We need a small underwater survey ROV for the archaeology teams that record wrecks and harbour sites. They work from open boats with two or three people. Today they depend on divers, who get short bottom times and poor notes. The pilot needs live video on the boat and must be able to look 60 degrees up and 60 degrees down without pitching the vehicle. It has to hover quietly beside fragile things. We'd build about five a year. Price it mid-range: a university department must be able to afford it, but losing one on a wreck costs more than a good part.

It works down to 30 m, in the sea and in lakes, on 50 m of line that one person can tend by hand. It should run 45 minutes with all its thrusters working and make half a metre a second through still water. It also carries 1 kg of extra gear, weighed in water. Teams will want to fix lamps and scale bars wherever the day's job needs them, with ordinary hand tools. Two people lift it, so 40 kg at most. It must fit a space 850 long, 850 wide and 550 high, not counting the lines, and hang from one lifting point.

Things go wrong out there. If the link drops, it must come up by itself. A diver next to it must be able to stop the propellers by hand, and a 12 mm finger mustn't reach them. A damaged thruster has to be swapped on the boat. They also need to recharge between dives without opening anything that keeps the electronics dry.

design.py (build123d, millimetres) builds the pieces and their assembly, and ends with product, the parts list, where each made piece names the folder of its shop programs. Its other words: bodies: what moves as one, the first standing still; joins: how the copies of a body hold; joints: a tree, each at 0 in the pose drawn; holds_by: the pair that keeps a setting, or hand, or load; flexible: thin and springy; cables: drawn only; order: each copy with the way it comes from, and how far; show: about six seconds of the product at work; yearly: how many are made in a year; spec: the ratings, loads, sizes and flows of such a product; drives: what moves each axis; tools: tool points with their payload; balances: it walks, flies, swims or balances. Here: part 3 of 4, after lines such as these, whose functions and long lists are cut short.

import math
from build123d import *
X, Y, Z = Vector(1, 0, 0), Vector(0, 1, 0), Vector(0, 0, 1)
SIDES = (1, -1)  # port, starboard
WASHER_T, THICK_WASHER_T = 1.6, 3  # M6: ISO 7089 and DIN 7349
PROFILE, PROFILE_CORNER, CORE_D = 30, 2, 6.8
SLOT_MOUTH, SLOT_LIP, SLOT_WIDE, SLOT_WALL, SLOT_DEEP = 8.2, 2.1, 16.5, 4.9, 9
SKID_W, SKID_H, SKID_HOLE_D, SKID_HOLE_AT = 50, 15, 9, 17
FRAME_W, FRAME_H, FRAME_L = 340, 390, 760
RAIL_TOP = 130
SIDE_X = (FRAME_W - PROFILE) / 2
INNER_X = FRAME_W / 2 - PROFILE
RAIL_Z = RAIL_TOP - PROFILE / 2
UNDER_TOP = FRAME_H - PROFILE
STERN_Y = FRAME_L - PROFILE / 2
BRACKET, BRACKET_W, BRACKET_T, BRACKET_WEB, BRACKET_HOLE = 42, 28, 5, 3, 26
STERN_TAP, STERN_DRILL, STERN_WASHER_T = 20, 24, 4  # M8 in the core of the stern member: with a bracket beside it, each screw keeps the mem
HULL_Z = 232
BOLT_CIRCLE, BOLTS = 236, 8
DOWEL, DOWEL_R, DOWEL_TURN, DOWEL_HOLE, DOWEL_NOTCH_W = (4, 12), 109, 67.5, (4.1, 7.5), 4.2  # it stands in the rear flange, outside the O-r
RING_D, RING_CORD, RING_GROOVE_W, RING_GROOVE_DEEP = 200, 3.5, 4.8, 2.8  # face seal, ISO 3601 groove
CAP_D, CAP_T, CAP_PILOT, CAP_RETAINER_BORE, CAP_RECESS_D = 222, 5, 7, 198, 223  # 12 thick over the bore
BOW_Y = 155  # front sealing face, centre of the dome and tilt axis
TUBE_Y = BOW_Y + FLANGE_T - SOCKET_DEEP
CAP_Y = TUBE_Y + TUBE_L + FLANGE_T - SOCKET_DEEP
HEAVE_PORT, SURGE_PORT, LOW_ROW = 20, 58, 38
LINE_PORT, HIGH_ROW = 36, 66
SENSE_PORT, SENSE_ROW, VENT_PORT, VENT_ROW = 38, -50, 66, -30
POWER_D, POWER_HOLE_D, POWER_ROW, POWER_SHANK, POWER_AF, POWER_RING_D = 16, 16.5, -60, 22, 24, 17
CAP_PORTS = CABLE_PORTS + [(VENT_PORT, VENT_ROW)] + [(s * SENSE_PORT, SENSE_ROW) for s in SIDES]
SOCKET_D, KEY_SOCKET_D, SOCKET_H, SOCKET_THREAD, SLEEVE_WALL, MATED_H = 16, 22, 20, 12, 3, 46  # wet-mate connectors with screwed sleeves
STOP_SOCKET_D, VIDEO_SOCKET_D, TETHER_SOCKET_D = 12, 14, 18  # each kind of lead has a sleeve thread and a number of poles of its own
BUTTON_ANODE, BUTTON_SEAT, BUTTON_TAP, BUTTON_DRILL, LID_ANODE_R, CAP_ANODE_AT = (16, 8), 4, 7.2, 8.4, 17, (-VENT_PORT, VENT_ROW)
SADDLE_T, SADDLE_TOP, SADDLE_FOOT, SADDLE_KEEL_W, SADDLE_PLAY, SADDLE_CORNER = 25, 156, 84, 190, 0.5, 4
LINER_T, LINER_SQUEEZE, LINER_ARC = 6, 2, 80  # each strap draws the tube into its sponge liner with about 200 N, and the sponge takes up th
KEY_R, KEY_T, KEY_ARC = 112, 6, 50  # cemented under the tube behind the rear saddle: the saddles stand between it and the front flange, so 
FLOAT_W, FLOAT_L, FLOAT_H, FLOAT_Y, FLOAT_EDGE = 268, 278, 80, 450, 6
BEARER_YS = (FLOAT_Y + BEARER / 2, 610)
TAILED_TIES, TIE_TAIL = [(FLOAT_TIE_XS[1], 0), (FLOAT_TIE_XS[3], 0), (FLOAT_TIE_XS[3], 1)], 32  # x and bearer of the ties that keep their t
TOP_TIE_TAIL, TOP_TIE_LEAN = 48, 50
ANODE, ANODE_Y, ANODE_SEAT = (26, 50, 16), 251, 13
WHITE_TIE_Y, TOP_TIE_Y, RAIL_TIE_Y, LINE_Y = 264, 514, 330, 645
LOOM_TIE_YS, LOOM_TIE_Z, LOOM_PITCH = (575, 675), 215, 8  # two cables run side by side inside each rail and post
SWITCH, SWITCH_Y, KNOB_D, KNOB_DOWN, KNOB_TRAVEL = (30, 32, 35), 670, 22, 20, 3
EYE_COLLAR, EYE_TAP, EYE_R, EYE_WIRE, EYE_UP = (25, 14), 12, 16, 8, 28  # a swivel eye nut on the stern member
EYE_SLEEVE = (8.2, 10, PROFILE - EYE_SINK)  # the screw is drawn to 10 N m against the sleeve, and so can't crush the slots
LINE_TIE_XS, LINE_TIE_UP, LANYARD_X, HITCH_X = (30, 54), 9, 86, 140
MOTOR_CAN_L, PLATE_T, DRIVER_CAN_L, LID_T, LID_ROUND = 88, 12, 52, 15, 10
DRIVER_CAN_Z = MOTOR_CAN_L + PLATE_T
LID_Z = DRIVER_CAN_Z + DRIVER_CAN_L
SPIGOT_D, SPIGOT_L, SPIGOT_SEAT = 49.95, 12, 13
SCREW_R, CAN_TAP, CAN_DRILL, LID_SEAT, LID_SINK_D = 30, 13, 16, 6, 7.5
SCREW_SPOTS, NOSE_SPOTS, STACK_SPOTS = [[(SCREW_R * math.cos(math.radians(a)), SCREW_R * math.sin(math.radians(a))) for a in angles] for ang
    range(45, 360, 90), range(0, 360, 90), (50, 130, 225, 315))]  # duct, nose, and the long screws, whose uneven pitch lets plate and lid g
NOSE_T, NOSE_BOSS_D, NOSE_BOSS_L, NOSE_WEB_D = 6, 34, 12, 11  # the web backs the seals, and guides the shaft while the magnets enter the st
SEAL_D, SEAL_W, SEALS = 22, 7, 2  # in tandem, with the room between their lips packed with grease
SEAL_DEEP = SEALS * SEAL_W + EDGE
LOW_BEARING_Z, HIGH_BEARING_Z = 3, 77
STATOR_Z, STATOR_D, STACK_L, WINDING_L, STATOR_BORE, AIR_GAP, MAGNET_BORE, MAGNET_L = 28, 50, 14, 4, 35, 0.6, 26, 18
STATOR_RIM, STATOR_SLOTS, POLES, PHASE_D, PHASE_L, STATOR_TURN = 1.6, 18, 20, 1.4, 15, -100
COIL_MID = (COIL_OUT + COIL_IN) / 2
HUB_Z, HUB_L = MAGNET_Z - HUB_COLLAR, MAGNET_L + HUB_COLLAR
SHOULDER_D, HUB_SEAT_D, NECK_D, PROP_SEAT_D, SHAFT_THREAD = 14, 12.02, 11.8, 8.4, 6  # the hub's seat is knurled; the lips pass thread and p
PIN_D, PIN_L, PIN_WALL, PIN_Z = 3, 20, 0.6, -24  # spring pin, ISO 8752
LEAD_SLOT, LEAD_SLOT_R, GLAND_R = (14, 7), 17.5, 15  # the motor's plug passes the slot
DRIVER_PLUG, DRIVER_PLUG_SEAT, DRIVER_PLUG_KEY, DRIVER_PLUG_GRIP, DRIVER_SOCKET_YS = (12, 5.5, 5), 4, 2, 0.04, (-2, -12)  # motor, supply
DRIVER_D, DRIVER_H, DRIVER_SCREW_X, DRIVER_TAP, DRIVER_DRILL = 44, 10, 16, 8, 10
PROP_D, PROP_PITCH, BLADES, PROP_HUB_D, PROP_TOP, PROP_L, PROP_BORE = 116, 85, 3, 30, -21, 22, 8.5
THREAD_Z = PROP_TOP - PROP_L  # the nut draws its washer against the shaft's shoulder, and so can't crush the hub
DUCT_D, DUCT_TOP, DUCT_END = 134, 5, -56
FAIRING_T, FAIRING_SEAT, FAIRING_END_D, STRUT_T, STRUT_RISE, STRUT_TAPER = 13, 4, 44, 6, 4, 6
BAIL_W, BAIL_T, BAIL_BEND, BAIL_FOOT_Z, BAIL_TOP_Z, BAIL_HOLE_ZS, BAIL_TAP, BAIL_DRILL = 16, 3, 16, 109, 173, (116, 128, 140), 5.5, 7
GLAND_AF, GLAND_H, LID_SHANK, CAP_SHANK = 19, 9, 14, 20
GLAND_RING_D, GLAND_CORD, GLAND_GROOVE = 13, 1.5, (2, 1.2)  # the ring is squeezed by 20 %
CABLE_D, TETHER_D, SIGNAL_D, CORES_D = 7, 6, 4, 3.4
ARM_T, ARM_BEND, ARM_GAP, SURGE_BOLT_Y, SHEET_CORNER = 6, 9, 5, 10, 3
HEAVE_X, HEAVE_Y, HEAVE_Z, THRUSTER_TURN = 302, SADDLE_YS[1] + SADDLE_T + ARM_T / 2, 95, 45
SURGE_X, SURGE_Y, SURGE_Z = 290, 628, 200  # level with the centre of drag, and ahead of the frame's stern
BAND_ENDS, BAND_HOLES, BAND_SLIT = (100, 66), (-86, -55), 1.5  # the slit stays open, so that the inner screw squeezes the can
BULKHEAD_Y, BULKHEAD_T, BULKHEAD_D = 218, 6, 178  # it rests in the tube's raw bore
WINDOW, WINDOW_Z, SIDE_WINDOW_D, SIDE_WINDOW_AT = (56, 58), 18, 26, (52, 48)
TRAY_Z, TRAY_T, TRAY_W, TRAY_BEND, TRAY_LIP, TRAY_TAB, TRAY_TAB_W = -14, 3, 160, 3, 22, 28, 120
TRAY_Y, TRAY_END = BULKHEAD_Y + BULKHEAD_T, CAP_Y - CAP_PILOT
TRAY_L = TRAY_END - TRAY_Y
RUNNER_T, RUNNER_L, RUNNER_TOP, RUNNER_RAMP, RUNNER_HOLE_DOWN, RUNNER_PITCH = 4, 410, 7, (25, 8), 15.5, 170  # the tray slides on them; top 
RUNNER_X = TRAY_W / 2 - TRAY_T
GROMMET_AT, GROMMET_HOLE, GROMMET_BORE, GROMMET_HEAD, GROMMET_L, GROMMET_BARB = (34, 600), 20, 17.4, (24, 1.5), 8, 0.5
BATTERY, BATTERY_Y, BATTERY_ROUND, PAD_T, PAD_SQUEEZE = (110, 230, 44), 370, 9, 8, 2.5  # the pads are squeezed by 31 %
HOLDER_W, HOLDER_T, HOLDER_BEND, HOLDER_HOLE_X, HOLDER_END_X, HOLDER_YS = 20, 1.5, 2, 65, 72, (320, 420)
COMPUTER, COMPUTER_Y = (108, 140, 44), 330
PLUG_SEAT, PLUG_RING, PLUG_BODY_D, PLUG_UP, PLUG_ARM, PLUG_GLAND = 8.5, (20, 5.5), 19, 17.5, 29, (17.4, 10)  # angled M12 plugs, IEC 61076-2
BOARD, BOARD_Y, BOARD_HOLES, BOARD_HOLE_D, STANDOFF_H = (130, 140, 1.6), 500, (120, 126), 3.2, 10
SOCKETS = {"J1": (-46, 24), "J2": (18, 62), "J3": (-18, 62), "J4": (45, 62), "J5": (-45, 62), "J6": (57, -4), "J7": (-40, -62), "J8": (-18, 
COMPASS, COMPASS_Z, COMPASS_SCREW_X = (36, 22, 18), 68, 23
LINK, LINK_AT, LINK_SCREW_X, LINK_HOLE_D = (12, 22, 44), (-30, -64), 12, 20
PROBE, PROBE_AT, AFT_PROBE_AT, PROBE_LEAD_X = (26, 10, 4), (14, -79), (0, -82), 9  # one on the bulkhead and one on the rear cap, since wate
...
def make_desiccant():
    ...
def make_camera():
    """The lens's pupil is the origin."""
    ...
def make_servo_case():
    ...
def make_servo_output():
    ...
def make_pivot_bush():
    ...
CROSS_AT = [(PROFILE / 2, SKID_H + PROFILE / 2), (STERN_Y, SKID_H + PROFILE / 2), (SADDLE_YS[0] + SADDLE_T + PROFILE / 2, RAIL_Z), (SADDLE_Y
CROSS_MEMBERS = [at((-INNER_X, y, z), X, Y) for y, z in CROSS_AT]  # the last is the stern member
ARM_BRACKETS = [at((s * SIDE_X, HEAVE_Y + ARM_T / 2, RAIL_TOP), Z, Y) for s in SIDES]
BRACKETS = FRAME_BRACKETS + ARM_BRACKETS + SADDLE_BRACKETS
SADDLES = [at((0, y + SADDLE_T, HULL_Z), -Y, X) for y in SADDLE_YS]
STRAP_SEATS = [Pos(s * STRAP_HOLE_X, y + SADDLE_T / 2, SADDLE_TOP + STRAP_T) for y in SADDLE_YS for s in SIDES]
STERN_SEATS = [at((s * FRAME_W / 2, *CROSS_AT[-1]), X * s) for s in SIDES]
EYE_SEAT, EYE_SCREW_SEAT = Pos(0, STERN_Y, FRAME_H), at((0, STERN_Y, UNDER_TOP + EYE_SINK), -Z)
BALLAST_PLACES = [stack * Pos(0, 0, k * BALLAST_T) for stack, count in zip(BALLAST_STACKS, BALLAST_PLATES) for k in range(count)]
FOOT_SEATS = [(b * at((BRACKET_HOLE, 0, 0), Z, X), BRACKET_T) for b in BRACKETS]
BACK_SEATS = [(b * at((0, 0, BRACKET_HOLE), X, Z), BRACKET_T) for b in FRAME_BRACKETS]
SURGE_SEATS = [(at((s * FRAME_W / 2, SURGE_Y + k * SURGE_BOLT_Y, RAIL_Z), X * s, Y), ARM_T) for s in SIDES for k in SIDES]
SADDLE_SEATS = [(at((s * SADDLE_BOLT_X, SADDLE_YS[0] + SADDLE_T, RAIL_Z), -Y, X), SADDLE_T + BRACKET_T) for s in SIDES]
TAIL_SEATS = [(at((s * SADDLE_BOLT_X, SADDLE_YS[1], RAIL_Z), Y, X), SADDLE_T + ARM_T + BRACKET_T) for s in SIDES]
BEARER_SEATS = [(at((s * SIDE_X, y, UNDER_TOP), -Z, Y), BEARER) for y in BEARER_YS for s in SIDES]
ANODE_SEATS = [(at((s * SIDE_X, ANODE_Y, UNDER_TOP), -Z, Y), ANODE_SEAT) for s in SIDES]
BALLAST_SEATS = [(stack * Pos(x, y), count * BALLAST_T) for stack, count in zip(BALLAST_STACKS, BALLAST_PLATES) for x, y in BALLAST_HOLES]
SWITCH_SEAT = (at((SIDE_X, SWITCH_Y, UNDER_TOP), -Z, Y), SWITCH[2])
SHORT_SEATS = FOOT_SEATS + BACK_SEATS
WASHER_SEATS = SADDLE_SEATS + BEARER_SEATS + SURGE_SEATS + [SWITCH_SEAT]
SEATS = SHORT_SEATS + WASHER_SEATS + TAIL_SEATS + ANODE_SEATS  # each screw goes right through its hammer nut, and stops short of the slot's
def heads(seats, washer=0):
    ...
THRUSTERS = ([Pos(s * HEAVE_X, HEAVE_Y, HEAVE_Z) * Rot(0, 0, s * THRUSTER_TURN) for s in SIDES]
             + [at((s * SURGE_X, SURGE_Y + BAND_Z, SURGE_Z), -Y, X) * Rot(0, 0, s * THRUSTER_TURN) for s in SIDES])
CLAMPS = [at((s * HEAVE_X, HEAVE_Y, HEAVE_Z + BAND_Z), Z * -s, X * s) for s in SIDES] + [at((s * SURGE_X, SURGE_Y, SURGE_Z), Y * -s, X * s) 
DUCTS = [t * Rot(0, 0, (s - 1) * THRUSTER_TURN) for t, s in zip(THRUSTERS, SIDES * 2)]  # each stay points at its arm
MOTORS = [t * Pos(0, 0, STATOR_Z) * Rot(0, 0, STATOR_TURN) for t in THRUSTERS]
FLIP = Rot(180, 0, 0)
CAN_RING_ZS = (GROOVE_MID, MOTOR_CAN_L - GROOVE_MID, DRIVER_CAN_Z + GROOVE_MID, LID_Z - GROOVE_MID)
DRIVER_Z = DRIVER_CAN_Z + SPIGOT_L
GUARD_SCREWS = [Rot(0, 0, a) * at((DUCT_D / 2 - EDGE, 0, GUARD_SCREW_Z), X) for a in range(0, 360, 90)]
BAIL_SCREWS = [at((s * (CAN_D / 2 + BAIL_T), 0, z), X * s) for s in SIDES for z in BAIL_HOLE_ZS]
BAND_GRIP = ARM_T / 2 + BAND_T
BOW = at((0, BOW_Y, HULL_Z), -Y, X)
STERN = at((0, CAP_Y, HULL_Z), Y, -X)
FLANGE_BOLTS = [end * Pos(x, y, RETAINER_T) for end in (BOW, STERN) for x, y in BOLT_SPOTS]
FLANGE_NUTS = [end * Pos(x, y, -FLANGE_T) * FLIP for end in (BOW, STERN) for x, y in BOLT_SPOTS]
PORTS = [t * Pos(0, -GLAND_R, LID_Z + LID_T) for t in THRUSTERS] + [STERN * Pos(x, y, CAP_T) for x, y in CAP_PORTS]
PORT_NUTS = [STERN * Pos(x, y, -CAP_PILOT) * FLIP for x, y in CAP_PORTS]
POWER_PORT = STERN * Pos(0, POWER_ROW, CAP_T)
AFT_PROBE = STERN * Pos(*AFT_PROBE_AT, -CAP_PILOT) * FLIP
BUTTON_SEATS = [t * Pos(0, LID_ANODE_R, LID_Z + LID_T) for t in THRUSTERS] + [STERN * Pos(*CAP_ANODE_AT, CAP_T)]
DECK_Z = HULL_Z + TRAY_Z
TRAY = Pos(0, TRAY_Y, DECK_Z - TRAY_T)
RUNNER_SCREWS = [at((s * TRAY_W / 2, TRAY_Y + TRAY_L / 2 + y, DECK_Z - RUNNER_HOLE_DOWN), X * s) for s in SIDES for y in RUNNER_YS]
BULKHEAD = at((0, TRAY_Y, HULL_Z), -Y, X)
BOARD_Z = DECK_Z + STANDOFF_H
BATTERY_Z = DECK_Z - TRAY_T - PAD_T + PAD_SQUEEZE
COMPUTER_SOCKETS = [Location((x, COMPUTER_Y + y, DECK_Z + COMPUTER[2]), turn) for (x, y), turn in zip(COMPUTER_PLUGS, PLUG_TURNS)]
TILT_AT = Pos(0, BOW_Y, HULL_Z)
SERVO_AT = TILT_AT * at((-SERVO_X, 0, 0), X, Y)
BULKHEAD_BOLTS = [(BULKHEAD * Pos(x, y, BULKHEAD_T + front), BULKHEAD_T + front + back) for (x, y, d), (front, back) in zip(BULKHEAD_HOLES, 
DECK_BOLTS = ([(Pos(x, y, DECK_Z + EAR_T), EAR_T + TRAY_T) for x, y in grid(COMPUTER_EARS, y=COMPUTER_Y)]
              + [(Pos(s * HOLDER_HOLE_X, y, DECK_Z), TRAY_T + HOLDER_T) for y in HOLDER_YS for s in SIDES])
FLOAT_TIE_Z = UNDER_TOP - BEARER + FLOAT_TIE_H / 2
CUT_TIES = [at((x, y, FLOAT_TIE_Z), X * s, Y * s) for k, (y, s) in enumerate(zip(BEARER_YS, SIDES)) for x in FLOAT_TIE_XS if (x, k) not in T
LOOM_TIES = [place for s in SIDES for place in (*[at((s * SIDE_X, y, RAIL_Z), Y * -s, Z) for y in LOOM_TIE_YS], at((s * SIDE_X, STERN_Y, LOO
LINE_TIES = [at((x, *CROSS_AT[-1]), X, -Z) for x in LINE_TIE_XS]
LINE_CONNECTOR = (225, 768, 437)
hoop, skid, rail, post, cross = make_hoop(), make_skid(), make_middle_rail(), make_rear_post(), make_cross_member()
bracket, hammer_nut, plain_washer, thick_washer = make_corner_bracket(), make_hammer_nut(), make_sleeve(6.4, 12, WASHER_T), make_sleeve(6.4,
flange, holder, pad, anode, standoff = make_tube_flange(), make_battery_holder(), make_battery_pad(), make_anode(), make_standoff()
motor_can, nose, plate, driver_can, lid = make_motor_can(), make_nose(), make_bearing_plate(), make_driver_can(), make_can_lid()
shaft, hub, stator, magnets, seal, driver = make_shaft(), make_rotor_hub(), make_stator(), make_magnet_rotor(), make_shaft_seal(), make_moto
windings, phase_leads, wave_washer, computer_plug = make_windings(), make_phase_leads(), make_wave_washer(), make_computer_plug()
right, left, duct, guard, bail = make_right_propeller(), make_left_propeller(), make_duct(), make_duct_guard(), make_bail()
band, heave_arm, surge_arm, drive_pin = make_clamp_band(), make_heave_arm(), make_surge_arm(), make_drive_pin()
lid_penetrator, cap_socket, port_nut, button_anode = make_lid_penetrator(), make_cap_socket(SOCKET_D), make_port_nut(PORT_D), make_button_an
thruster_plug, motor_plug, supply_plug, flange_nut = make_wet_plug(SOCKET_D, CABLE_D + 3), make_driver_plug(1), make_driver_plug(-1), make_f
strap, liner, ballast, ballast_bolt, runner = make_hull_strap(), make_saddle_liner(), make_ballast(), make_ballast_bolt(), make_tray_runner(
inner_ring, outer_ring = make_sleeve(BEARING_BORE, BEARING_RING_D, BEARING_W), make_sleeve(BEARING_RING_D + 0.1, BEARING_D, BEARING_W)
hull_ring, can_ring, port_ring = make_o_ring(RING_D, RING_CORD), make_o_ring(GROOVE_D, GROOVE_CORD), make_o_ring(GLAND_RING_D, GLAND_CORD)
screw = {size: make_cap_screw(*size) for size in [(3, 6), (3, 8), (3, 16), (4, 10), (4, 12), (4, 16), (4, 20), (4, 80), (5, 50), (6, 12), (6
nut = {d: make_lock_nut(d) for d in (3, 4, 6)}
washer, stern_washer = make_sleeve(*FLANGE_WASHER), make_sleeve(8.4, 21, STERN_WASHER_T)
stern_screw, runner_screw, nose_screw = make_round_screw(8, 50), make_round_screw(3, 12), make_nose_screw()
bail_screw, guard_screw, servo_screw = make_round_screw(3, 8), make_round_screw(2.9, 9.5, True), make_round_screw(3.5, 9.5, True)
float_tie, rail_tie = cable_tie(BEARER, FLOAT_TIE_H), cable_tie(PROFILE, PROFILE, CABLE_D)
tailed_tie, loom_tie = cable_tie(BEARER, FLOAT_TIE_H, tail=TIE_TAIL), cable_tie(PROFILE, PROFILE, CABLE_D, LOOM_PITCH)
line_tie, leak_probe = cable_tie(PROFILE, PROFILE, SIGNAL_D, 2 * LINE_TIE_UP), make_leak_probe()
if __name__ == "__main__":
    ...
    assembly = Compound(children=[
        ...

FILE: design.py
        *[Pos(s * SIDE_X, STERN_Y, SKID_H) * post for s in SIDES],  # Rear post
        *[place * cross for place in CROSS_MEMBERS[:-1]],  # Cross member
        CROSS_MEMBERS[-1] * make_stern_member(),  # Stern member-1
        *[place * stern_washer for place in STERN_SEATS],  # Stern washer
        *[place * Pos(0, 0, STERN_WASHER_T) * stern_screw for place in STERN_SEATS],  # Stern screw
        *[place * bracket for place in BRACKETS],  # Corner bracket
        *[seat * Pos(0, 0, -SLOT_LIP) * hammer_nut for seat, grip in SEATS],  # Hammer nut
        *[place * screw[6, 12] for place in heads(SHORT_SEATS)],  # Frame screw
        *[place * thick_washer for place in heads(WASHER_SEATS)],  # Thick washer
        *[place * screw[6, 30] for place in heads(BEARER_SEATS, THICK_WASHER_T)],  # Long frame screw
        *[place * screw[6, 40] for place in heads(SADDLE_SEATS, THICK_WASHER_T)],  # Saddle screw
        *[place * plain_washer for place in heads(TAIL_SEATS)],  # Tail washer
        *[place * screw[6, 45] for place in heads(TAIL_SEATS, WASHER_T)],  # Tail screw
        SADDLES[0] * make_front_saddle(),  # Front saddle-1
        SADDLES[1] * make_rear_saddle(),  # Rear saddle-1
        *[place * Pos(0, 0, SADDLE_T / 2) * Rot(0, 0, -LINER_ARC / 2) * liner for place in SADDLES],  # Saddle liner
        SADDLES[1] * Pos(0, 0, -KEY_T - SADDLE_PLAY) * make_hull_key(),  # Hull key-1
        *[place * Pos(0, SADDLE_TOP - HULL_Z, SADDLE_T / 2) * strap for place in SADDLES],  # Hull strap
        *[place * plain_washer for place in STRAP_SEATS],  # Strap washer
        *[place * Pos(0, 0, WASHER_T) * screw[6, 20] for place in STRAP_SEATS],  # Strap screw
        *[place * ballast for place in BALLAST_PLACES],  # Ballast
        *[seat * Pos(0, 0, -SLOT_LIP) * ballast_bolt for seat, grip in BALLAST_SEATS],  # Ballast screw
        *[place * thick_washer for place in heads(BALLAST_SEATS)],  # Ballast washer
        *[place * nut[6] for place in heads(BALLAST_SEATS, THICK_WASHER_T)],  # Ballast nut
        Pos(0, BEARER_YS[0], UNDER_TOP) * make_front_bearer(),  # Front bearer-1
        Pos(0, BEARER_YS[1], UNDER_TOP) * make_rear_bearer(),  # Rear bearer-1
        Pos(0, FLOAT_Y + FLOAT_L / 2, UNDER_TOP) * make_float(),  # Float-1
        *[place * float_tie for place in CUT_TIES],  # Float tie
        *[at((x, BEARER_YS[k], FLOAT_TIE_Z), -X, Y * SIDES[k]) * tailed_tie for x, k in TAILED_TIES],  # Tailed tie
        *[seat * Rot(0, 0, 90) * anode for seat, grip in ANODE_SEATS],  # Anode
        *[place * screw[6, 20] for place in heads(ANODE_SEATS)],  # Anode screw
        at((SIDE_X, WHITE_TIE_Y, FRAME_H - (PROFILE + ANODE[2] + 3) / 2), -Y, X) * cable_tie(PROFILE, PROFILE + ANODE[2] + 3),  # White tie-1
        at((SIDE_X, TOP_TIE_Y, FRAME_H - PROFILE / 2), -Y, -X) * cable_tie(PROFILE, PROFILE, tail=TOP_TIE_TAIL, lean=TOP_TIE_LEAN),  # Top tie-1
        *[at((s * SIDE_X, RAIL_TIE_Y, RAIL_Z), Y * -s, X * s) * rail_tie for s in SIDES],  # Rail tie
        *[place * loom_tie for place in LOOM_TIES],  # Loom tie
        *[place * line_tie for place in LINE_TIES],  # Line tie
        Pos(SIDE_X, SWITCH_Y, UNDER_TOP) * make_stop_switch(),  # Stop switch-1
        at((FRAME_W / 2, SWITCH_Y, UNDER_TOP - KNOB_DOWN), X) * make_stop_knob(),  # Stop knob-1
        heads([SWITCH_SEAT], THICK_WASHER_T)[0] * screw[6, 45],  # Switch screw-1
        EYE_SEAT * make_tether_eye(),  # Tether eye-1
        EYE_SCREW_SEAT * FLIP * make_sleeve(*EYE_SLEEVE),  # Eye sleeve-1
        EYE_SCREW_SEAT * screw[8, 30],  # Eye screw-1
        Pos(*LINE_CONNECTOR) * make_line_connector(),  # Line connector-1
        at((0, TUBE_Y, HULL_Z), Y, X) * make_hull_tube(),  # Hull tube-1
        *[end * flange for end in (BOW, STERN)],  # Tube flange
        *[end * Pos(0, 0, -RING_GROOVE_DEEP / 2) * hull_ring for end in (BOW, STERN)],  # Hull O-ring
        BOW * make_dome(),  # Dome-1
        BOW * make_dome_retainer(),  # Dome retainer-1
        STERN * Pos(*DOWEL_AT, -DOWEL_HOLE[1]) * make_pin(*DOWEL),  # Cap dowel-1
        STERN * make_rear_cap(),  # Rear cap-1
        STERN * make_cap_retainer(),  # Cap retainer-1
        *[place * washer for place in FLANGE_BOLTS],  # Flange washer
        *[place * Pos(0, 0, 1) * screw[5, 50] for place in FLANGE_BOLTS[:BOLTS]],  # Flange bolt
        *[place * Pos(0, 0, 1) * screw[5, 50] for place in FLANGE_BOLTS[BOLTS:]],  # Cap bolt
        *[place * flange_nut for place in FLANGE_NUTS],  # Flange nut
        FLANGE_BOLTS[2] * Pos(0, 0, 1) * make_top_knob(),  # Top knob-1
        *[place * lid_penetrator for place in PORTS[:4]],  # Lid penetrator
        *[place * cap_socket for place in PORTS[4:8]],  # Thruster socket
        PORTS[8] * make_cap_socket(STOP_SOCKET_D),  # Stop socket-1
        PORTS[9] * make_cap_socket(VIDEO_SOCKET_D),  # Signal socket-1
        PORTS[10] * make_cap_socket(TETHER_SOCKET_D),  # Tether socket-1
        *[place * Pos(0, 0, SOCKET_H) * thruster_plug for place in PORTS[4:8]],  # Thruster plug
        PORTS[8] * Pos(0, 0, SOCKET_H) * make_wet_plug(STOP_SOCKET_D, SIGNAL_D + 3),  # Stop plug-1
        PORTS[9] * Pos(0, 0, SOCKET_H) * make_wet_plug(VIDEO_SOCKET_D, SIGNAL_D + 3),  # Signal plug-1
        PORTS[10] * Pos(0, 0, SOCKET_H) * make_wet_plug(TETHER_SOCKET_D, TETHER_D + 3),  # Tether plug-1
        POWER_PORT * make_power_socket(),  # Power socket-1
        POWER_PORT * Pos(0, 0, GLAND_GROOVE[1] / 2) * make_o_ring(POWER_RING_D, GLAND_CORD),  # Power O-ring-1
        POWER_PORT * Pos(0, 0, -CAP_T - CAP_PILOT) * FLIP * make_port_nut(POWER_D),  # Power nut-1
        POWER_PORT * Pos(0, 0, SOCKET_H) * make_wet_plug(KEY_SOCKET_D, POWER_D),  # Power key-1
        *[place * button_anode for place in BUTTON_SEATS],  # Button anode
        *[place * Pos(0, 0, BUTTON_SEAT) * screw[4, 10] for place in BUTTON_SEATS],  # Button anode screw
        PORTS[-3] * make_vent_plug(),  # Vent plug-1
        PORTS[-2] * make_relief_valve(),  # Relief valve-1
        PORTS[-1] * make_depth_sensor(),  # Depth sensor-1
        *[place * Pos(0, 0, GLAND_GROOVE[1] / 2) * port_ring for place in PORTS],  # Port O-ring
        *[place * port_nut for place in PORT_NUTS],  # Port nut
        TRAY * make_tray(),  # Tray-1
        *[at((s * (RUNNER_X - RUNNER_T / 2), TRAY_Y + TRAY_L / 2, DECK_Z), X, Y) * runner for s in SIDES],  # Tray runner
        *[place * runner_screw for place in RUNNER_SCREWS],  # Runner screw

        *[place * Pos(0, 0, -TRAY_T - RUNNER_T) * FLIP * nut[3] for place in RUNNER_SCREWS],  # Runner nut
        Pos(*GROMMET_AT, DECK_Z) * make_grommet(),  # Grommet-1
        *[STERN * Pos(x, y, -CAP_PILOT - TRAY_T) * FLIP * screw[4, 10] for x, y in CAP_TAPS],  # Tray screw
        BULKHEAD * make_bulkhead(),  # Bulkhead-1
        *[place * screw[4, 20] for place, grip in BULKHEAD_BOLTS[:4]],  # Fork screw
        *[place * screw[4, 16] for place, grip in BULKHEAD_BOLTS[4:]],  # Bulkhead screw
        *[place * screw[4, 12] for place, grip in DECK_BOLTS],  # Deck screw
        *[place * Pos(0, 0, -grip) * FLIP * nut[4] for place, grip in BULKHEAD_BOLTS + DECK_BOLTS],  # Tray nut
        *[Pos(0, y, DECK_Z - TRAY_T - PAD_T) * pad for y in HOLDER_YS],  # Battery pad
        Pos(0, BATTERY_Y, BATTERY_Z) * make_battery(),  # Battery-1
        *[at((0, y, DECK_Z - TRAY_T), Y * -s, X * -s) * holder for y, s in zip(HOLDER_YS, SIDES)],  # Battery holder
        Pos(0, COMPUTER_Y, DECK_Z) * make_computer(),  # Video computer-1
        COMPUTER_SOCKETS[0] * computer_plug,  # Computer plug-1
        COMPUTER_SOCKETS[1] * computer_plug,  # Video plug-1
        COMPUTER_SOCKETS[2] * computer_plug,  # Modem plug-1
        *[Pos(x, y, DECK_Z) * standoff for x, y in grid(BOARD_HOLES, y=BOARD_Y)],  # Standoff
        Pos(0, BOARD_Y, BOARD_Z) * make_main_board(),  # Main board-1
        *[place * screw[3, 6] for x, y in grid(BOARD_HOLES, y=BOARD_Y) for place in (Pos(x, y, DECK_Z - TRAY_T) * FLIP, Pos(x, y, BOARD_Z + BOARD[2]))],  # Board screw
        Pos(0, DRIER_Y, DECK_Z) * make_desiccant(),  # Desiccant-1
        BULKHEAD * Pos(0, COMPASS_Z, BULKHEAD_T) * make_compass(),  # Compass-1
        BULKHEAD * Pos(*LINK_AT, BULKHEAD_T) * make_battery_link(),  # Battery link-1
        BULKHEAD * Pos(*PROBE_AT, -PROBE[2]) * leak_probe,  # Leak probe-1
        AFT_PROBE * leak_probe,  # Leak probe-2
        AFT_PROBE * Pos(0, 0, PROBE[2]) * screw[4, 10],  # Probe screw-1
        TILT_AT * Rot(0, 180, 0) * make_servo_bracket(),  # Servo bracket-1
        TILT_AT * make_pivot_bracket(),  # Pivot bracket-1
        SERVO_AT * make_servo_case(),  # Servo case-1
        SERVO_AT * make_servo_output(),  # Servo output-1
        *[SERVO_AT * Pos(x, y, SERVO_EAR_T) * servo_screw for x, y in SERVO_SCREWS],  # Servo screw
        TILT_AT * make_camera_cradle(),  # Camera cradle-1
        *[TILT_AT * at((-CRADLE_IN, 0, s * HORN_SCREW_Z), X) * screw[3, 8] for s in SIDES],  # Horn screw
        TILT_AT * at((CRADLE_IN, 0, 0), X) * make_pin(PIVOT_D, PIVOT_L),  # Pivot pin-1
        TILT_AT * at((PIVOT_X, 0, 0), -X) * make_pivot_bush(),  # Pivot bush-1
        TILT_AT * make_camera(),  # Camera-1
        TILT_AT * at((0, FOOT_Y, -CAMERA / 2 - CRADLE_WALL), -Z) * make_round_screw(FOOT_THREAD, FOOT_SCREW_L),  # Camera screw-1
        *[t * motor_can for t in THRUSTERS],  # Motor can
        *[t * nose for t in THRUSTERS],  # Nose
        *[t * Pos(x, y, -NOSE_T) * FLIP * nose_screw for t in THRUSTERS for x, y in NOSE_SPOTS],  # Nose screw
        *[t * Pos(0, 0, MOTOR_CAN_L) * plate for t in THRUSTERS],  # Bearing plate
        *[t * Pos(0, 0, DRIVER_CAN_Z) * driver_can for t in THRUSTERS],  # Driver can
        *[t * Pos(0, 0, LID_Z) * lid for t in THRUSTERS],  # Can lid
        *[t * Pos(0, 0, z) * can_ring for t in THRUSTERS for z in CAN_RING_ZS],  # Can O-ring
        *[t * Pos(x, y, LID_Z + LID_SEAT) * screw[4, 80] for t in THRUSTERS for x, y in STACK_SPOTS],  # Can screw
        *[place * stator for place in MOTORS],  # Stator
        *[place * windings for place in MOTORS],  # Windings
        *[place * phase_leads for place in MOTORS],  # Phase leads
        *[place * magnets for place in MOTORS],  # Magnet rotor
        *[t * Pos(0, 0, HUB_Z) * hub for t in THRUSTERS],  # Rotor hub
        *[t * shaft for t in THRUSTERS],  # Shaft
        *[t * Pos(0, 0, z) * inner_ring for t in THRUSTERS for z in (LOW_BEARING_Z, HIGH_BEARING_Z)],  # Bearing inner ring
        *[t * Pos(0, 0, z) * outer_ring for t in THRUSTERS for z in (LOW_BEARING_Z, HIGH_BEARING_Z)],  # Bearing outer ring
        *[t * Pos(0, 0, NOSE_SEAT) * wave_washer for t in THRUSTERS],  # Wave washer
        *[t * Pos(0, 0, NOSE_END + SEAL_DEEP - k * SEAL_W) * FLIP * seal for t in THRUSTERS for k in range(SEALS)],  # Shaft seal
        *[t * Pos(0, 0, DRIVER_Z) * driver for t in THRUSTERS],  # Motor driver
        *[t * Pos(s * DRIVER_SCREW_X, 0, DRIVER_Z + DRIVER_H) * screw[3, 16] for t in THRUSTERS for s in SIDES],  # Driver screw
        *[t * Pos(0, DRIVER_SOCKET_YS[0], DRIVER_Z + DRIVER_H) * motor_plug for t in THRUSTERS],  # Motor plug
        *[t * Pos(0, DRIVER_SOCKET_YS[1], DRIVER_Z + DRIVER_H) * supply_plug for t in THRUSTERS],  # Supply plug
        *[t * at((-PIN_L / 2, 0, PIN_Z), X) * drive_pin for t in THRUSTERS],  # Drive pin
        *[t * Pos(0, 0, PROP_TOP) * right for t in THRUSTERS[::2]],  # Right propeller
        *[t * Pos(0, 0, PROP_TOP) * left for t in THRUSTERS[1::2]],  # Left propeller
        *[t * Pos(0, 0, THREAD_Z) * FLIP * thick_washer for t in THRUSTERS],  # Propeller washer
        *[t * Pos(0, 0, THREAD_Z - THICK_WASHER_T) * FLIP * nut[SHAFT_THREAD] for t in THRUSTERS],  # Propeller nut
        *[place * duct for place in DUCTS],  # Duct
        *[t * Pos(x, y, -NOSE_T - FAIRING_SEAT) * FLIP * screw[4, 20] for t in THRUSTERS for x, y in SCREW_SPOTS],  # Duct screw
        *[t * Pos(0, 0, DUCT_END) * guard for t in THRUSTERS],  # Duct guard
        *[t * place * guard_screw for t in THRUSTERS for place in GUARD_SCREWS],  # Guard screw
        *[t * at((0, 0, BAIL_FOOT_Z), -Y, X) * bail for t in THRUSTERS],  # Bail
        *[t * place * bail_screw for t in THRUSTERS for place in BAIL_SCREWS],  # Bail screw
        *[at((s * INNER_X, HEAVE_Y, RAIL_TOP), Y * -s, X * s) * heave_arm for s in SIDES],  # Heave arm
        *[at((s * FRAME_W / 2, SURGE_Y, RAIL_TOP - PROFILE), Y * -s, X * s) * surge_arm for s in SIDES],  # Surge arm
        *[place * screw[6, 16] for place in heads(SURGE_SEATS, THICK_WASHER_T)],  # Surge screw
        *[c * band for c in CLAMPS],  # Clamp band
        *[c * at((x, BAND_GRIP, 0), Y) * screw[6, 20] for c in CLAMPS for x in BAND_HOLES],  # Clamp screw
        *[c * at((BAND_HOLES[0], -ARM_T / 2, 0), -Y) * plain_washer for c in CLAMPS],  # Clamp washer
        *[c * at((x, -under, 0), -Y) * nut[6] for c in CLAMPS for x, under in zip(BAND_HOLES, (ARM_T / 2 + WASHER_T, BAND_GRIP + BAND_SLIT))],  # Clamp nut
        *[b * at((-ARM_T, 0, BRACKET_HOLE), -X) * screw[6, 20] for b in ARM_BRACKETS],  # Arm screw
        *[b * at((BRACKET_T, 0, BRACKET_HOLE), X) * nut[6] for b in ARM_BRACKETS],  # Arm nut
    ])


# ---------------------------------------------------------------- product
def made(material, finish, name, **more):
    return {name: {"folder": name.lower().replace(" ", "_"), "material": material, "finish": finish, **more}}


def unit(name, material, finish, grams, *threads):
    return {"bought": name, "material": material, "finish": finish, "grams": grams, **({"threads": list(threads)} if threads else {})}


def stainless(name):
    return {"bought": name, "material": "stainless steel 316", "finish": "stainless steel"}


def nitrile(bore, cord):
    return {"bought": f"ORING {bore}x{cord}", "material": "rubber NBR", "finish": "black rubber"}


def thread(male, d, pitch, start, end):
    return {"male": male, "d": d, "pitch": pitch, "from": list(start), "to": list(end)}


def named(piece, *numbers):
    return [f"{piece}-{n}" for n in numbers]


def share(piece, each, k):
    """The copies of a piece that belong to the k-th owner, where each owner has so many."""
    return named(piece, *range(each * k + 1, each * k + each + 1))


def spot(place, point=(0, 0, 0)):
    return [round(v, 3) for v in (place * Pos(*point)).position]


def way(place, direction=Z):
    return [round(v, 5) for v in (place * Pos(direction)).position - place.position]


def put(copies, side=None, travel=40, **more):
    return {"put": [copies] if isinstance(copies, str) else copies, **({} if side is None else {"from": list(side), "travel": travel}), **more}


def group(name, *steps):
    return {"group": name, "steps": list(steps)}


def quarter_turn(copy, seat):
    """A hammer head drops into its slot and turns a quarter."""
    return put(copy, way(seat[0]), 10, turn={"at": spot(seat[0]), "axis": way(seat[0]), "angle": 90})


def nuts(*seats):
    return [quarter_turn(f"Hammer nut-{k + 1}", seat) for k, seat in enumerate(SEATS) if any(seat is s for s in seats)]


def screws(piece, family, *seats, travel=45):
    return [put(f"{piece}-{k + 1}", way(seat[0]), travel) for k, seat in enumerate(family) if any(seat is s for s in seats)]


def washered(piece, family, *seats, travel=45):
    """Screws on thick washers."""
    return [*screws("Thick washer", WASHER_SEATS, *seats, travel=travel), *screws(piece, family, *seats, travel=travel)]


def footed(*brackets):
    """Brackets go on the member that their foot lies on."""
    return [step for k in brackets for step in (*nuts(FOOT_SEATS[k]), put(f"Corner bracket-{k + 1}", way(BRACKETS[k]), 50), *screws("Frame screw", SHORT_SEATS, FOOT_SEATS[k]))]


def backed(*brackets):
    return screws("Frame screw", SHORT_SEATS, *[BACK_SEATS[k] for k in brackets])


def side_steps(k):
    """One side frame; k is 0 for port and 1 for starboard."""
    n, out = k + 1, X * SIDES[k]
    return [
        put(f"Skid-{n}") if k == 0 else put(f"Skid-{n}", Z), *footed(k, 2 + k),
        group(f"post {n}", put(f"Rear post-{n}"), *nuts(*[BACK_SEATS[j + k] for j in (2, 6, 8, 12, 18)])), put(f"@post {n}", Y), *backed(2 + k),
        group(f"hoop {n}", put(f"Hoop-{n}"), *nuts(*[BACK_SEATS[j + k] for j in (0, 4, 10)]), *footed(8 + k)), put(f"@hoop {n}", out, 60), *backed(k, 8 + k),
        group(f"rail {n}", put(f"Middle rail-{n}"), *nuts(BACK_SEATS[14 + k], BACK_SEATS[16 + k]), *footed(4 + k, 6 + k, 20 + k)), put(f"@rail {n}", out, 60), *backed(4 + k, 6 + k)]


def ballast_steps():
    return [*[quarter_turn(f"Ballast screw-{k + 1}", seat) for k, seat in enumerate(BALLAST_SEATS)], *[put(f"Ballast-{k + 1}", way(place), 45) for k, place in enumerate(BALLAST_PLACES)],
            *screws("Ballast washer", BALLAST_SEATS, *BALLAST_SEATS), *screws("Ballast nut", BALLAST_SEATS, *BALLAST_SEATS)]


def cross_steps(k, side, travel, member=None):
    return [group(f"cross {k + 1}", put(member or f"Cross member-{k + 1}"), *footed(10 + 2 * k, 11 + 2 * k)), put(f"@cross {k + 1}", side, travel), *backed(10 + 2 * k, 11 + 2 * k)]


PROPELLERS = ["Right propeller-1", "Left propeller-1", "Right propeller-2", "Left propeller-2"]
AXES = ["port heave", "starboard heave", "port surge", "starboard surge"]


def thruster_steps(k):
    """The stator is bonded in with its leads towards the two closest holes. The seals go on last, back first, when the shaft stands in both bearings."""
    t, n = THRUSTERS[k], k + 1
    up, down = way(t), way(t, -Z)
    rings, inner, outer = share("Can O-ring", 4, k), share("Bearing inner ring", 2, k), share("Bearing outer ring", 2, k)
    return [
        put(f"Motor can-{n}"), put(f"Clamp band-{n}", up, 45), put([f"Stator-{n}", f"Windings-{n}", f"Phase leads-{n}"], up, 80),
        group(f"nose {n}", put(f"Nose-{n}"), put(rings[0], up, 12), put(f"Wave washer-{n}", up, 15)), put(f"@nose {n}", down, 20), put(share("Nose screw", 4, k), down, 20),
        group(f"rotor {n}", put(f"Shaft-{n}"), put(f"Rotor hub-{n}", up, 60), put(f"Magnet rotor-{n}", up, 60), put([inner[0], outer[0]], down, 70), put([inner[1], outer[1]], up, 12)), put(f"@rotor {n}", up, 150),
        group(f"plate {n}", put(f"Bearing plate-{n}"), put(rings[1], down, 12), put(rings[2], up, 12), put(f"Motor driver-{n}", up, 15), put(share("Driver screw", 2, k), up, 20)), put(f"@plate {n}", up, 20),
        put(f"Motor plug-{n}", up, 10), put(f"Driver can-{n}", up, 30), put(f"Supply plug-{n}", up, 40),
        group(f"lid {n}", put(f"Can lid-{n}"), put(rings[3], down, 12), put(f"Port O-ring-{n}", up, 5), put(f"Lid penetrator-{n}", up, 20), put(f"Button anode-{n}", up, 10), put(f"Button anode screw-{n}", up, 15)),
        put(f"@lid {n}", up, 20), put(share("Can screw", 4, k), up, 95),
        *[put(name, down, 55) for name in share("Shaft seal", SEALS, k)], put(f"Drive pin-{n}", way(t, X), 20), put(f"Duct-{n}", down, 110), put(share("Duct screw", 4, k), down, 50),
        put(PROPELLERS[k], down, 45), put(f"Propeller washer-{n}", down, 20), put(f"Propeller nut-{n}", down, 20),
        put(f"Duct guard-{n}", down, 15), *[put(name, way(t * place), 15) for name, place in zip(share("Guard screw", 4, k), GUARD_SCREWS)],
        put(f"Bail-{n}", up, 70), put(share("Bail screw", 6, k)[:3], way(t, X), 10), put(share("Bail screw", 6, k)[3:], way(t, -X), 10)]


def mount_steps(k):
    c, n = CLAMPS[k], k + 1
    front, back = way(c, Y), way(c, -Y)
    return [group(f"thruster {n}", *thruster_steps(k)), put(f"@thruster {n}", way(c, X), 120),
            put(share("Clamp screw", 2, k), front, 25), put(f"Clamp washer-{n}", back, 15), put(share("Clamp nut", 2, k), back, 15)]


CAMERA_STEPS = [
    put("Servo bracket-1"), put(["Servo case-1", "Servo output-1"], Z, 40), put(named("Servo screw", 1, 2, 3, 4), X, 12),
    group("cradle", put("Camera cradle-1"), put("Pivot pin-1", X, 20)), put("@cradle", X, 20), put(named("Horn screw", 1, 2), X, 10), put("Camera-1", Y, 60), put("Camera screw-1", -Z, 12)]
BULKHEAD_STEPS = [
    put("Bulkhead-1"), put(["Compass-1", "Battery link-1"], -Y), put("Leak probe-1", Y), put(named("Bulkhead screw", 3, 4, 5, 6, 7), -Y, 25), put(named("Tray nut", 7, 8, 9, 10, 11), Y, 15),
    group("camera", *CAMERA_STEPS), put("@camera", -Y, 80), put(named("Fork screw", 3, 4), -Y, 90), put(named("Tray nut", 3, 4), Y, 15),
    group("pivot", put("Pivot bracket-1"), put("Pivot bush-1", -X, 10)), put("@pivot", X, 60), put(named("Fork screw", 1, 2), -Y, 22), put(named("Tray nut", 1, 2), Y, 15)]
TRAY_STEPS = [
    put("Rear cap-1"), put(named("Port O-ring", *range(5, len(PORTS) + 1)) + ["Power O-ring-1", "Button anode-5"], Y, 10), put("Button anode screw-5", Y, 15),
    put(named("Thruster socket", 1, 2, 3, 4) + ["Stop socket-1", "Signal socket-1", "Tether socket-1", "Power socket-1", "Vent plug-1", "Relief valve-1", "Depth sensor-1"], Y, 40),
    put(share("Port nut", len(CAP_PORTS), 0) + ["Power nut-1"], -Y, 15), put("Leak probe-2", -Y, 10), put("Probe screw-1", -Y, 15),
    put("Tray-1", -Y), put(share("Tray screw", len(CAP_TAPS), 0), -Y, 20), put("Grommet-1", Z, 10), put(named("Tray runner", 1, 2), -Z, 30),
    *[step for k, s in enumerate(SIDES) for step in (put(share("Runner screw", 3, k), X * s, 15), put(share("Runner nut", 3, k), X * -s, 10))],
    group("bulkhead", *BULKHEAD_STEPS), put("@bulkhead", -Y), put(named("Bulkhead screw", 1, 2), -Y, 22), put(named("Tray nut", 5, 6), Y, 15),
    put(["Video computer-1", "Desiccant-1"], Z), put(named("Deck screw", 1, 2, 3, 4), Z, 15), put(named("Tray nut", 12, 13, 14, 15), -Z, 15),
    put(named("Standoff", 1, 2, 3, 4), Z, 15), put(named("Board screw", 1, 3, 5, 7), -Z, 15),
    put(named("Battery pad", 1, 2), -Z), put("Battery-1", -Z, 80), put(named("Battery holder", 1, 2), -Z, 60), put(named("Deck screw", 5, 6, 7, 8), Z, 15), put(named("Tray nut", 16, 17, 18, 19), -Z, 15),
    put("Main board-1", Z), put(named("Board screw", 2, 4, 6, 8), Z, 10), put(["Computer plug-1", "Video plug-1", "Modem plug-1"], Z, 15)]


def flange_steps(bolt, first, count):
    """Each nut comes in from outside the tube."""
    numbers, out = range(first, first + count), way(FLANGE_BOLTS[first - 1])
    steps = [put(named("Flange washer", *numbers), out, 5), put(share(bolt, count, 0), out, 60)]
    for n in numbers:
        x, y, z = spot(FLANGE_NUTS[n - 1])
        path = [[20 * v for v in way(FLANGE_NUTS[n - 1])], [x / 4, 0, (z - HULL_Z) / 4]]
        steps.append(put(f"Flange nut-{n}", path=path))
    return steps


HULL_STEPS = [
    put("Hull tube-1"), put("Tube flange-1", -Y), put("Tube flange-2", Y), put("Cap dowel-1", Y, 10), put(named("Saddle liner", 1, 2) + ["Hull key-1"], -Z, 60), put("Hull O-ring-1", -Y, 10), put("Hull O-ring-2", Y, 10),
    group("tray", *TRAY_STEPS), put("@tray", Y, 600), put("Cap retainer-1", Y), *flange_steps("Cap bolt", BOLTS + 1, BOLTS),
    group("dome", put("Dome retainer-1"), put("Dome-1", -Y, 20)), put("@dome", -Y, 110), *flange_steps("Flange bolt", 1, BOLTS), put("Top knob-1", -Y, 10)]
PAST_NUTS = [[0, 0, 25], [0, 20, 0], [0, 0, 225]]
ORDER = [
    *side_steps(0), group("starboard side", *side_steps(1)), put("@starboard side", -X, 60),
    *cross_steps(0, -Y, 50), *cross_steps(1, Y, 50), *cross_steps(2, Z, 300), *cross_steps(3, Z, 300), *cross_steps(4, Y, 50, "Stern member-1"),
    *[put(f"{piece}-{k + 1}", X * s, 55) for k, s in enumerate(SIDES) for piece in ("Stern washer", "Stern screw")],
    *nuts(*SADDLE_SEATS, *TAIL_SEATS, *SURGE_SEATS, *BEARER_SEATS, *ANODE_SEATS, SWITCH_SEAT), *ballast_steps(),
    put(["Front saddle-1", "Rear saddle-1"], Z, 320), put(named("Heave arm", 1, 2), Z, 80), *footed(22, 23, 24, 25), *washered("Saddle screw", SADDLE_SEATS, *SADDLE_SEATS),
    *screws("Tail washer", TAIL_SEATS, *TAIL_SEATS), *screws("Tail screw", TAIL_SEATS, *TAIL_SEATS, travel=50), put(named("Arm screw", 1, 2), -Y, 60), put(named("Arm nut", 1, 2), Y, 40),
    put("Surge arm-1", X, 20), put("Surge arm-2", -X, 20), *washered("Surge screw", SURGE_SEATS, *SURGE_SEATS),
    put(named("Anode", 1, 2), -Z, 20), *screws("Anode screw", ANODE_SEATS, *ANODE_SEATS, travel=24),
    put(["Stop switch-1", "Stop knob-1"], -Z, 20), *washered("Switch screw", [SWITCH_SEAT], SWITCH_SEAT, travel=47), put("Eye sleeve-1", Z, 35), put("Eye screw-1", -Z, 45), put("Tether eye-1", Z, 20),
    group("hull", *HULL_STEPS), put("@hull", Z, 300),
    put("Hull strap-1", path=[[0, 20, 0], [0, 0, 250]]), put("Hull strap-2", Z, 250), put(named("Strap washer", 1, 2, 3, 4), path=PAST_NUTS), put(named("Strap screw", 1, 2, 3, 4), path=PAST_NUTS),
    put("Front bearer-1", X, 400), put("Rear bearer-1", X, 400), *washered("Long frame screw", BEARER_SEATS, *BEARER_SEATS),
    put("Float-1", Z, 90), put(share("Float tie", len(CUT_TIES), 0) + share("Tailed tie", len(TAILED_TIES), 0), in_place="tied"),
    *[step for k in range(4) for step in mount_steps(k)],
    put(named("Thruster plug", 1, 2, 3, 4) + ["Stop plug-1", "Signal plug-1", "Tether plug-1", "Power key-1"], Y, 15),
    put(["White tie-1", "Top tie-1", "Rail tie-1", "Rail tie-2", "Line tie-1", "Line tie-2"] + share("Loom tie", len(LOOM_TIES), 0), in_place="tied"), put("Line connector-1", Z, 20)]


def lead(d, finish, corners, first="frame", bend=None):
    """A cable through corners, each rounded to a little over three diameters; first is the body that it starts on."""
    corners = [Vector(*c) for c in corners]
    ways = [(b - a).normalized() for a, b in zip(corners, corners[1:])]
    points = [(corners[0], ways[0])]
    for corner, a, b in zip(corners[1:], ways, ways[1:]):
        back = (bend or 3.15 * d) * math.tan(math.radians(a.get_angle(b)) / 2)
        points += [(corner - a * back, a), (corner + b * back, b)] if back > 0.1 else [(corner, a)]
    points.append((corners[-1], ways[-1]))
    return {"d": d, "finish": finish, "through": [[first if k == 0 else "frame", [round(v, 2) for v in p], [round(v, 4) for v in w]] for k, (p, w) in enumerate(points)]}


def plug(socket, height):
    """The last two corners of a lead that comes down from that height into its keyed plug on the main board."""
    x, y = SOCKETS[socket]
    return [(x, BOARD_Y + y, height), (x, BOARD_Y + y, BOARD_Z + BOARD[2])]


def turns(place, r, count, pitch):
    """Corners of a cord that is wound round a place's z axis."""
    return [spot(place * Rot(0, 0, 45 * k), (r / math.cos(math.pi / 8), 0, k * pitch / 8)) for k in range(8 * count + 1)]


LOW_Z, HIGH_Z, POWER_Z = HULL_Z + LOW_ROW, HULL_Z + HIGH_ROW, HULL_Z + POWER_ROW
PLUG_Y, PIGTAIL_Y, POWER_Y = [CAP_Y + CAP_T + out for out in (MATED_H, -CAP_SHANK, -POWER_SHANK)]  # where leads leave the plugs outside, and the sockets inside
BIGHT_Y = PLUG_Y + 28
COMPUTER_TOP = DECK_Z + COMPUTER[2]
PLUG_ENDS, PLUG_Z = [spot(place, (PLUG_ARM, 0, PLUG_UP)) for place in COMPUTER_SOCKETS], COMPUTER_TOP + PLUG_UP
PASS_X, PASS_Y = GROMMET_AT


def thruster_cable(k):
    """From the lid to its plug on the rear cap, tied inside the middle rail and up the post."""
    s, t, heave = SIDES[k % 2], THRUSTERS[k], k < 2
    start = [spot(t, (0, -GLAND_R, LID_Z + LID_T + z)) for z in (-LID_SHANK, GLAND_H + 24)]
    on_rail, inside, on_saddle = RAIL_TOP + CABLE_D / 2, INNER_X - CABLE_D / 2, SADDLE_TOP + CABLE_D / 2
    port, lane = (HEAVE_PORT, -LOOM_PITCH / 2) if heave else (SURGE_PORT, LOOM_PITCH / 2)
    route = ([(262, 425, start[1][2]), (172, 374, 200), (SIDE_X, 362, on_rail), (SIDE_X, 300, on_rail), (108, 300, on_rail), (108, 365, on_rail), (132, 412, on_saddle), (132, 470, on_saddle), (inside, 530, RAIL_Z + lane)]
             if heave else [(215, 505, 160), (inside, 525, 145), (inside, 555, RAIL_Z + lane)])
    loom = [(inside, STERN_Y - lane, RAIL_Z + lane), (inside, STERN_Y - lane, LOW_Z), *[(x, BIGHT_Y - lane, LOW_Z) for x in (100, port)], (port, PLUG_Y, LOW_Z)]
    return lead(CABLE_D, "black rubber", start + [(s * x, y, z) for x, y, z in route + loom])


def thruster_pigtail(k):
    x = SIDES[k % 2] * (HEAVE_PORT, SURGE_PORT)[k // 2]
    return lead(CORES_D, "black plastic", [(x, PIGTAIL_Y, LOW_Z), (x, 630, LOW_Z), *plug(f"J{k + 2}", LOW_Z)])


def motor_leads(t):
    """Long enough to be led through the plate, and plugged in, before the plate is lowered."""
    tails, top, socket = STATOR_Z + STACK_L + WINDING_L + PHASE_L, LID_Z - SPIGOT_L - 3, DRIVER_SOCKET_YS[0]
    return lead(3, "red plastic", [spot(t, p) for p in [(0, COIL_MID, tails), (0, COIL_MID, tails + 3), (0, LEAD_SLOT_R, HIGH_BEARING_Z - 4), (0, LEAD_SLOT_R, top), (0, socket, top), (0, socket, DRIVER_Z + DRIVER_H + DRIVER_PLUG[2])]])


def service_loop(t):
    """The cable's three cores lie in one turn under the lid, which lifts 80 before they must be unplugged."""
    high, low, socket = LID_Z - SPIGOT_L - 8, DRIVER_Z + DRIVER_H + DRIVER_PLUG[2] / 2, DRIVER_SOCKET_YS[1]
    turn = [(19.5, -GLAND_R), (23, 2), (17, 16), (7, 22), (-7, 22), (-17, 16), (-23, 2), (-18, socket)]
    return lead(CORES_D, "black plastic", [spot(t, p) for p in [(0, -GLAND_R, LID_Z + LID_T - LID_SHANK), (0, -GLAND_R, high), *[(x, y, high + (low - high) * k / (len(turn) - 1)) for k, (x, y) in enumerate(turn)], (-DRIVER_PLUG[0] / 2, socket, low)]])


LINE_D = 5
LINE_LOOP = [(SIDE_X + a * (PROFILE + LINE_D) / 2, LINE_Y + k * LINE_D / 3, FRAME_H - PROFILE / 2 + b * (PROFILE + LINE_D) / 2) for k, (a, b) in enumerate([(1, 0), (1, 1), (-1, 1), (-1, -1), (1, -1), (1, 1)], -5)]
LINK_X, LINK_Z = LINK_AT[0], HULL_Z + LINK_AT[1]
PROBE_X, PROBE_Z = PROBE_AT[0] + PROBE_LEAD_X, HULL_Z + PROBE_AT[1]
AFT_PROBE_Y, AFT_PROBE_Z = TRAY_END - PROBE[2], HULL_Z + AFT_PROBE_AT[1]
CONNECTOR_X, CONNECTOR_Y, CONNECTOR_Z = LINE_CONNECTOR
SWITCH_LEAD_Z, CROWN_Z = UNDER_TOP - KNOB_DOWN, FRAME_H + EYE_UP + EYE_R
TETHER_FOOT, TETHER_KNEE = Vector(-LINE_PORT, 785, HIGH_Z), Vector(2, 785, 503)
BIGHT_SIZE, BIGHT_END = 45, 0.4  # the tether's slack behind the hull, and the share of the way from foot to knee at which it ends

TETHER_BIGHT = [TETHER_FOOT - X * BIGHT_SIZE, TETHER_FOOT + (Z - X) * BIGHT_SIZE, TETHER_FOOT + (TETHER_KNEE - TETHER_FOOT) * BIGHT_END]
LINE_FACE, LINE_TIE_Z, LINE_BIGHT_Z, HITCH_Z = FRAME_L + SIGNAL_D / 2, CROSS_AT[-1][1] + LINE_TIE_UP, UNDER_TOP - 25, FRAME_H + 12
LANYARD_D = 2  # HMPE cord, 4 kN, which passes between float and stern member
LANYARD_TURNS = [(LANYARD_X + k * LANYARD_D / 3.5, STERN_Y + a * (PROFILE + LANYARD_D) / 2, CROSS_AT[-1][1] + b * (PROFILE + LANYARD_D) / 2)
                 for k, (a, b) in enumerate([(1, 0), *[(1, -1), (-1, -1), (-1, 1), (1, 1)] * 2][:-1])]
HITCH = at(TETHER_FOOT + (TETHER_KNEE - TETHER_FOOT) * 0.7, TETHER_KNEE - TETHER_FOOT, Y.cross(TETHER_KNEE - TETHER_FOOT))

# Rails.
#   Battery, 25.9 V (7S5P, 15 Ah, own fuse, protection and thermistor): twin 4 mm2 lead by the battery link to the power socket in the rear cap, and on to J1.
#     The socket's poles are the pack's plus, the board's plus and the common minus. The power key joins the first two: it is the main switch, and with it out all is dead.
#     The charger plugs in in its place, with the vent open. The link behind the dome only parts the pack for work on the tray.
#   Motor rail, 25.9 V 18 A, 24 A while the propellers speed up: 30 A fuse F1 -> relay K1 -> a 7.5 A fuse for each thruster (F3 to F6) -> J2 to J5. Relay K2 first charges the drivers
#     through 22 ohm (1.3 A), and K1 closes only when the rail reads within 3 V of the pack. Both coils run through the stop switch (J6), through the latch's transistor,
#     and through one each that the controller holds on only while commands arrive. The stop clears the latch U2, which also shuts the pulses off (U3), so the propellers stop
#     even if K1 has welded; releasing the knob restarts nothing until the pilot re-arms with the sticks at zero. The controller reads stop loop, latch and motor rail.
#   Logic rail, 25.9 V 2 A, taken ahead of F1, so that it outlives a fault of the motors: fuse F2 -> video computer (J7, with the serial link) and the converter U1.
#   5 V 3 A: U1 -> controller A1, latch, gates, tilt servo (J8, 2 A stalled), depth sensor (J9), compass (J10), both leak probes (J11: the lead loops through the aft one, and either pulls it high).
#   Sockets are alike only where a swap harms nothing: J2 to J5 (VH, 3 poles), and J9 and J10 (XH, 4 poles, one bus). J6 is XH 2, J7 Mini-Fit 2 x 2, J8 XH 3, J11 PH 3.
# Each thruster: 3 x 1 mm2 (plus, minus, pulse; 4.4 A at most running, 6 A for 2 s) from J2 to J5 to a socket in the rear cap, and from its plug to the sensorless driver in the can;
#   three phase leads in one sleeve from the stator to their plug on the driver. Each pulse leaves the board through a gate, 1 k, a 5.1 V clamp and 2.2 k:
#   with the full rail on that core 11 mA flow into the clamp, and the controller and the other three run on.
# The camera's lead, with a loop of slack for the tilt, and both lines to the boat end on the video computer.
# All that leaves the hull unplugs at the rear cap, so the tray draws out free. Pigtails pass port and nut with bare contacts, which then snap into their plugs.
CABLES = [
    *[make(k) for make in (thruster_cable, thruster_pigtail) for k in range(4)], *[make(t) for make in (motor_leads, service_loop) for t in THRUSTERS],
    lead(6, "red rubber", [(LINK_X, BATTERY_Y - BATTERY[1] / 2, LINK_Z + 9), (LINK_X, 246, LINK_Z + 9), (LINK_X, 232, LINK_Z + 5), (LINK_X, BULKHEAD_Y, LINK_Z + 5)]),
    lead(6, "red rubber", [(LINK_X, BULKHEAD_Y, LINK_Z - 5), (LINK_X, 236, LINK_Z - 5), (-15, 290, LINK_Z - 9), (-3.2, 520, LINK_Z - 9), (-3.2, 600, POWER_Z), (-3.2, POWER_Y, POWER_Z)]),
    lead(6, "red rubber", [(3.2, POWER_Y, POWER_Z), (3.2, 630, POWER_Z), (PASS_X + 3, PASS_Y, POWER_Z - 4), (PASS_X + 3, PASS_Y, LOW_Z + 14), *plug("J1", LOW_Z + 14)]),
    lead(4, "grey plastic", [(SOCKETS["J7"][0], COMPUTER_Y + COMPUTER[1] / 2, COMPUTER_TOP - 8), *plug("J7", COMPUTER_TOP - 8)]),
    lead(SIGNAL_D, "black plastic", [(0, BOW_Y + CAMERA_BACK, HULL_Z), (0, 243, HULL_Z), (64, 243, HULL_Z), (64, 243, PLUG_Z), (64, PLUG_ENDS[0][1], PLUG_Z), PLUG_ENDS[0]], first="camera"),
    lead(4, "orange plastic", [(-SERVO_X - 22, BOW_Y + SERVO[0] - SERVO_AXIS, HULL_Z), (-SERVO_X - 22, 200, HULL_Z), (-SIDE_WINDOW_AT[0], 200, HULL_Z + SIDE_WINDOW_AT[1]), (-SIDE_WINDOW_AT[0], 240, HULL_Z + SIDE_WINDOW_AT[1]),
                               (-SIDE_WINDOW_AT[0], 415, COMPUTER_TOP + 4), *plug("J8", COMPUTER_TOP + 4)]),
    lead(2.5, "grey plastic", [(8, BULKHEAD_Y - COMPASS[2] / 2, HULL_Z + COMPASS_Z - COMPASS[1] / 2), (8, BULKHEAD_Y - COMPASS[2] / 2, HULL_Z + 42), (8, 236, HULL_Z + 42), (-LINE_PORT / 2, 262, HULL_Z + 42), (-LINE_PORT / 2, 408, HULL_Z + 42), *plug("J10", HULL_Z + 42)]),
    lead(2, "blue plastic", [(PROBE_X, TRAY_Y + PROBE[2], PROBE_Z), (PROBE_X, 540, PROBE_Z), (-PROBE_LEAD_X, 620, AFT_PROBE_Z), (-PROBE_LEAD_X, AFT_PROBE_Y, AFT_PROBE_Z)]),
    lead(2, "blue plastic", [(PROBE_LEAD_X, AFT_PROBE_Y, AFT_PROBE_Z), (PROBE_LEAD_X, 620, AFT_PROBE_Z), (PASS_X - 4, PASS_Y - 4, PROBE_Z), (PASS_X - 4, PASS_Y - 4, LOW_Z - 12), (32, 540, LOW_Z - 12), (48, 490, LOW_Z - 12), *plug("J11", LOW_Z - 12)]),
    lead(2.5, "green plastic", [(SENSE_PORT, PIGTAIL_Y, HULL_Z + SENSE_ROW), (SENSE_PORT, 640, HULL_Z + SENSE_ROW), (PASS_X - 4, PASS_Y + 4, HULL_Z + SENSE_ROW), (PASS_X - 4, PASS_Y + 4, LOW_Z - 6), (32, 540, LOW_Z - 6), *plug("J9", LOW_Z - 6)]),
    lead(SIGNAL_D, "black rubber", [(INNER_X, SWITCH_Y, SWITCH_LEAD_Z), (122, SWITCH_Y, SWITCH_LEAD_Z), (112, PLUG_Y + 16, HIGH_Z), (LINE_PORT, PLUG_Y + 16, HIGH_Z), (LINE_PORT, PLUG_Y, HIGH_Z)]),  # stop switch
    lead(CORES_D, "black plastic", [(LINE_PORT, PIGTAIL_Y, HIGH_Z), (LINE_PORT, 600, HIGH_Z), *plug("J6", HIGH_Z - 8)]),
    *[lead(SIGNAL_D, "black plastic", [(x, PIGTAIL_Y, HIGH_Z), (x, y + 70, HIGH_Z), (x, y + 25, z), (x, y, z)]) for x, y, z in PLUG_ENDS[1:]],
    lead(TETHER_D, "black rubber", [(-LINE_PORT, PLUG_Y, HIGH_Z), TETHER_FOOT, *TETHER_BIGHT, TETHER_KNEE, (215, 785, 610)]),  # tether, with a bight between plug and hitch: its lanyard is taut first
    lead(3, "black rope", turns(at((0, STERN_Y - 3, CROWN_Z), Y, Z), 5.8, 2, 3) + turns(HITCH, 4.6, 4, 3.2), bend=3.2),  # lanyard from the eye to a hitch on the tether, so that no pull reaches its plug
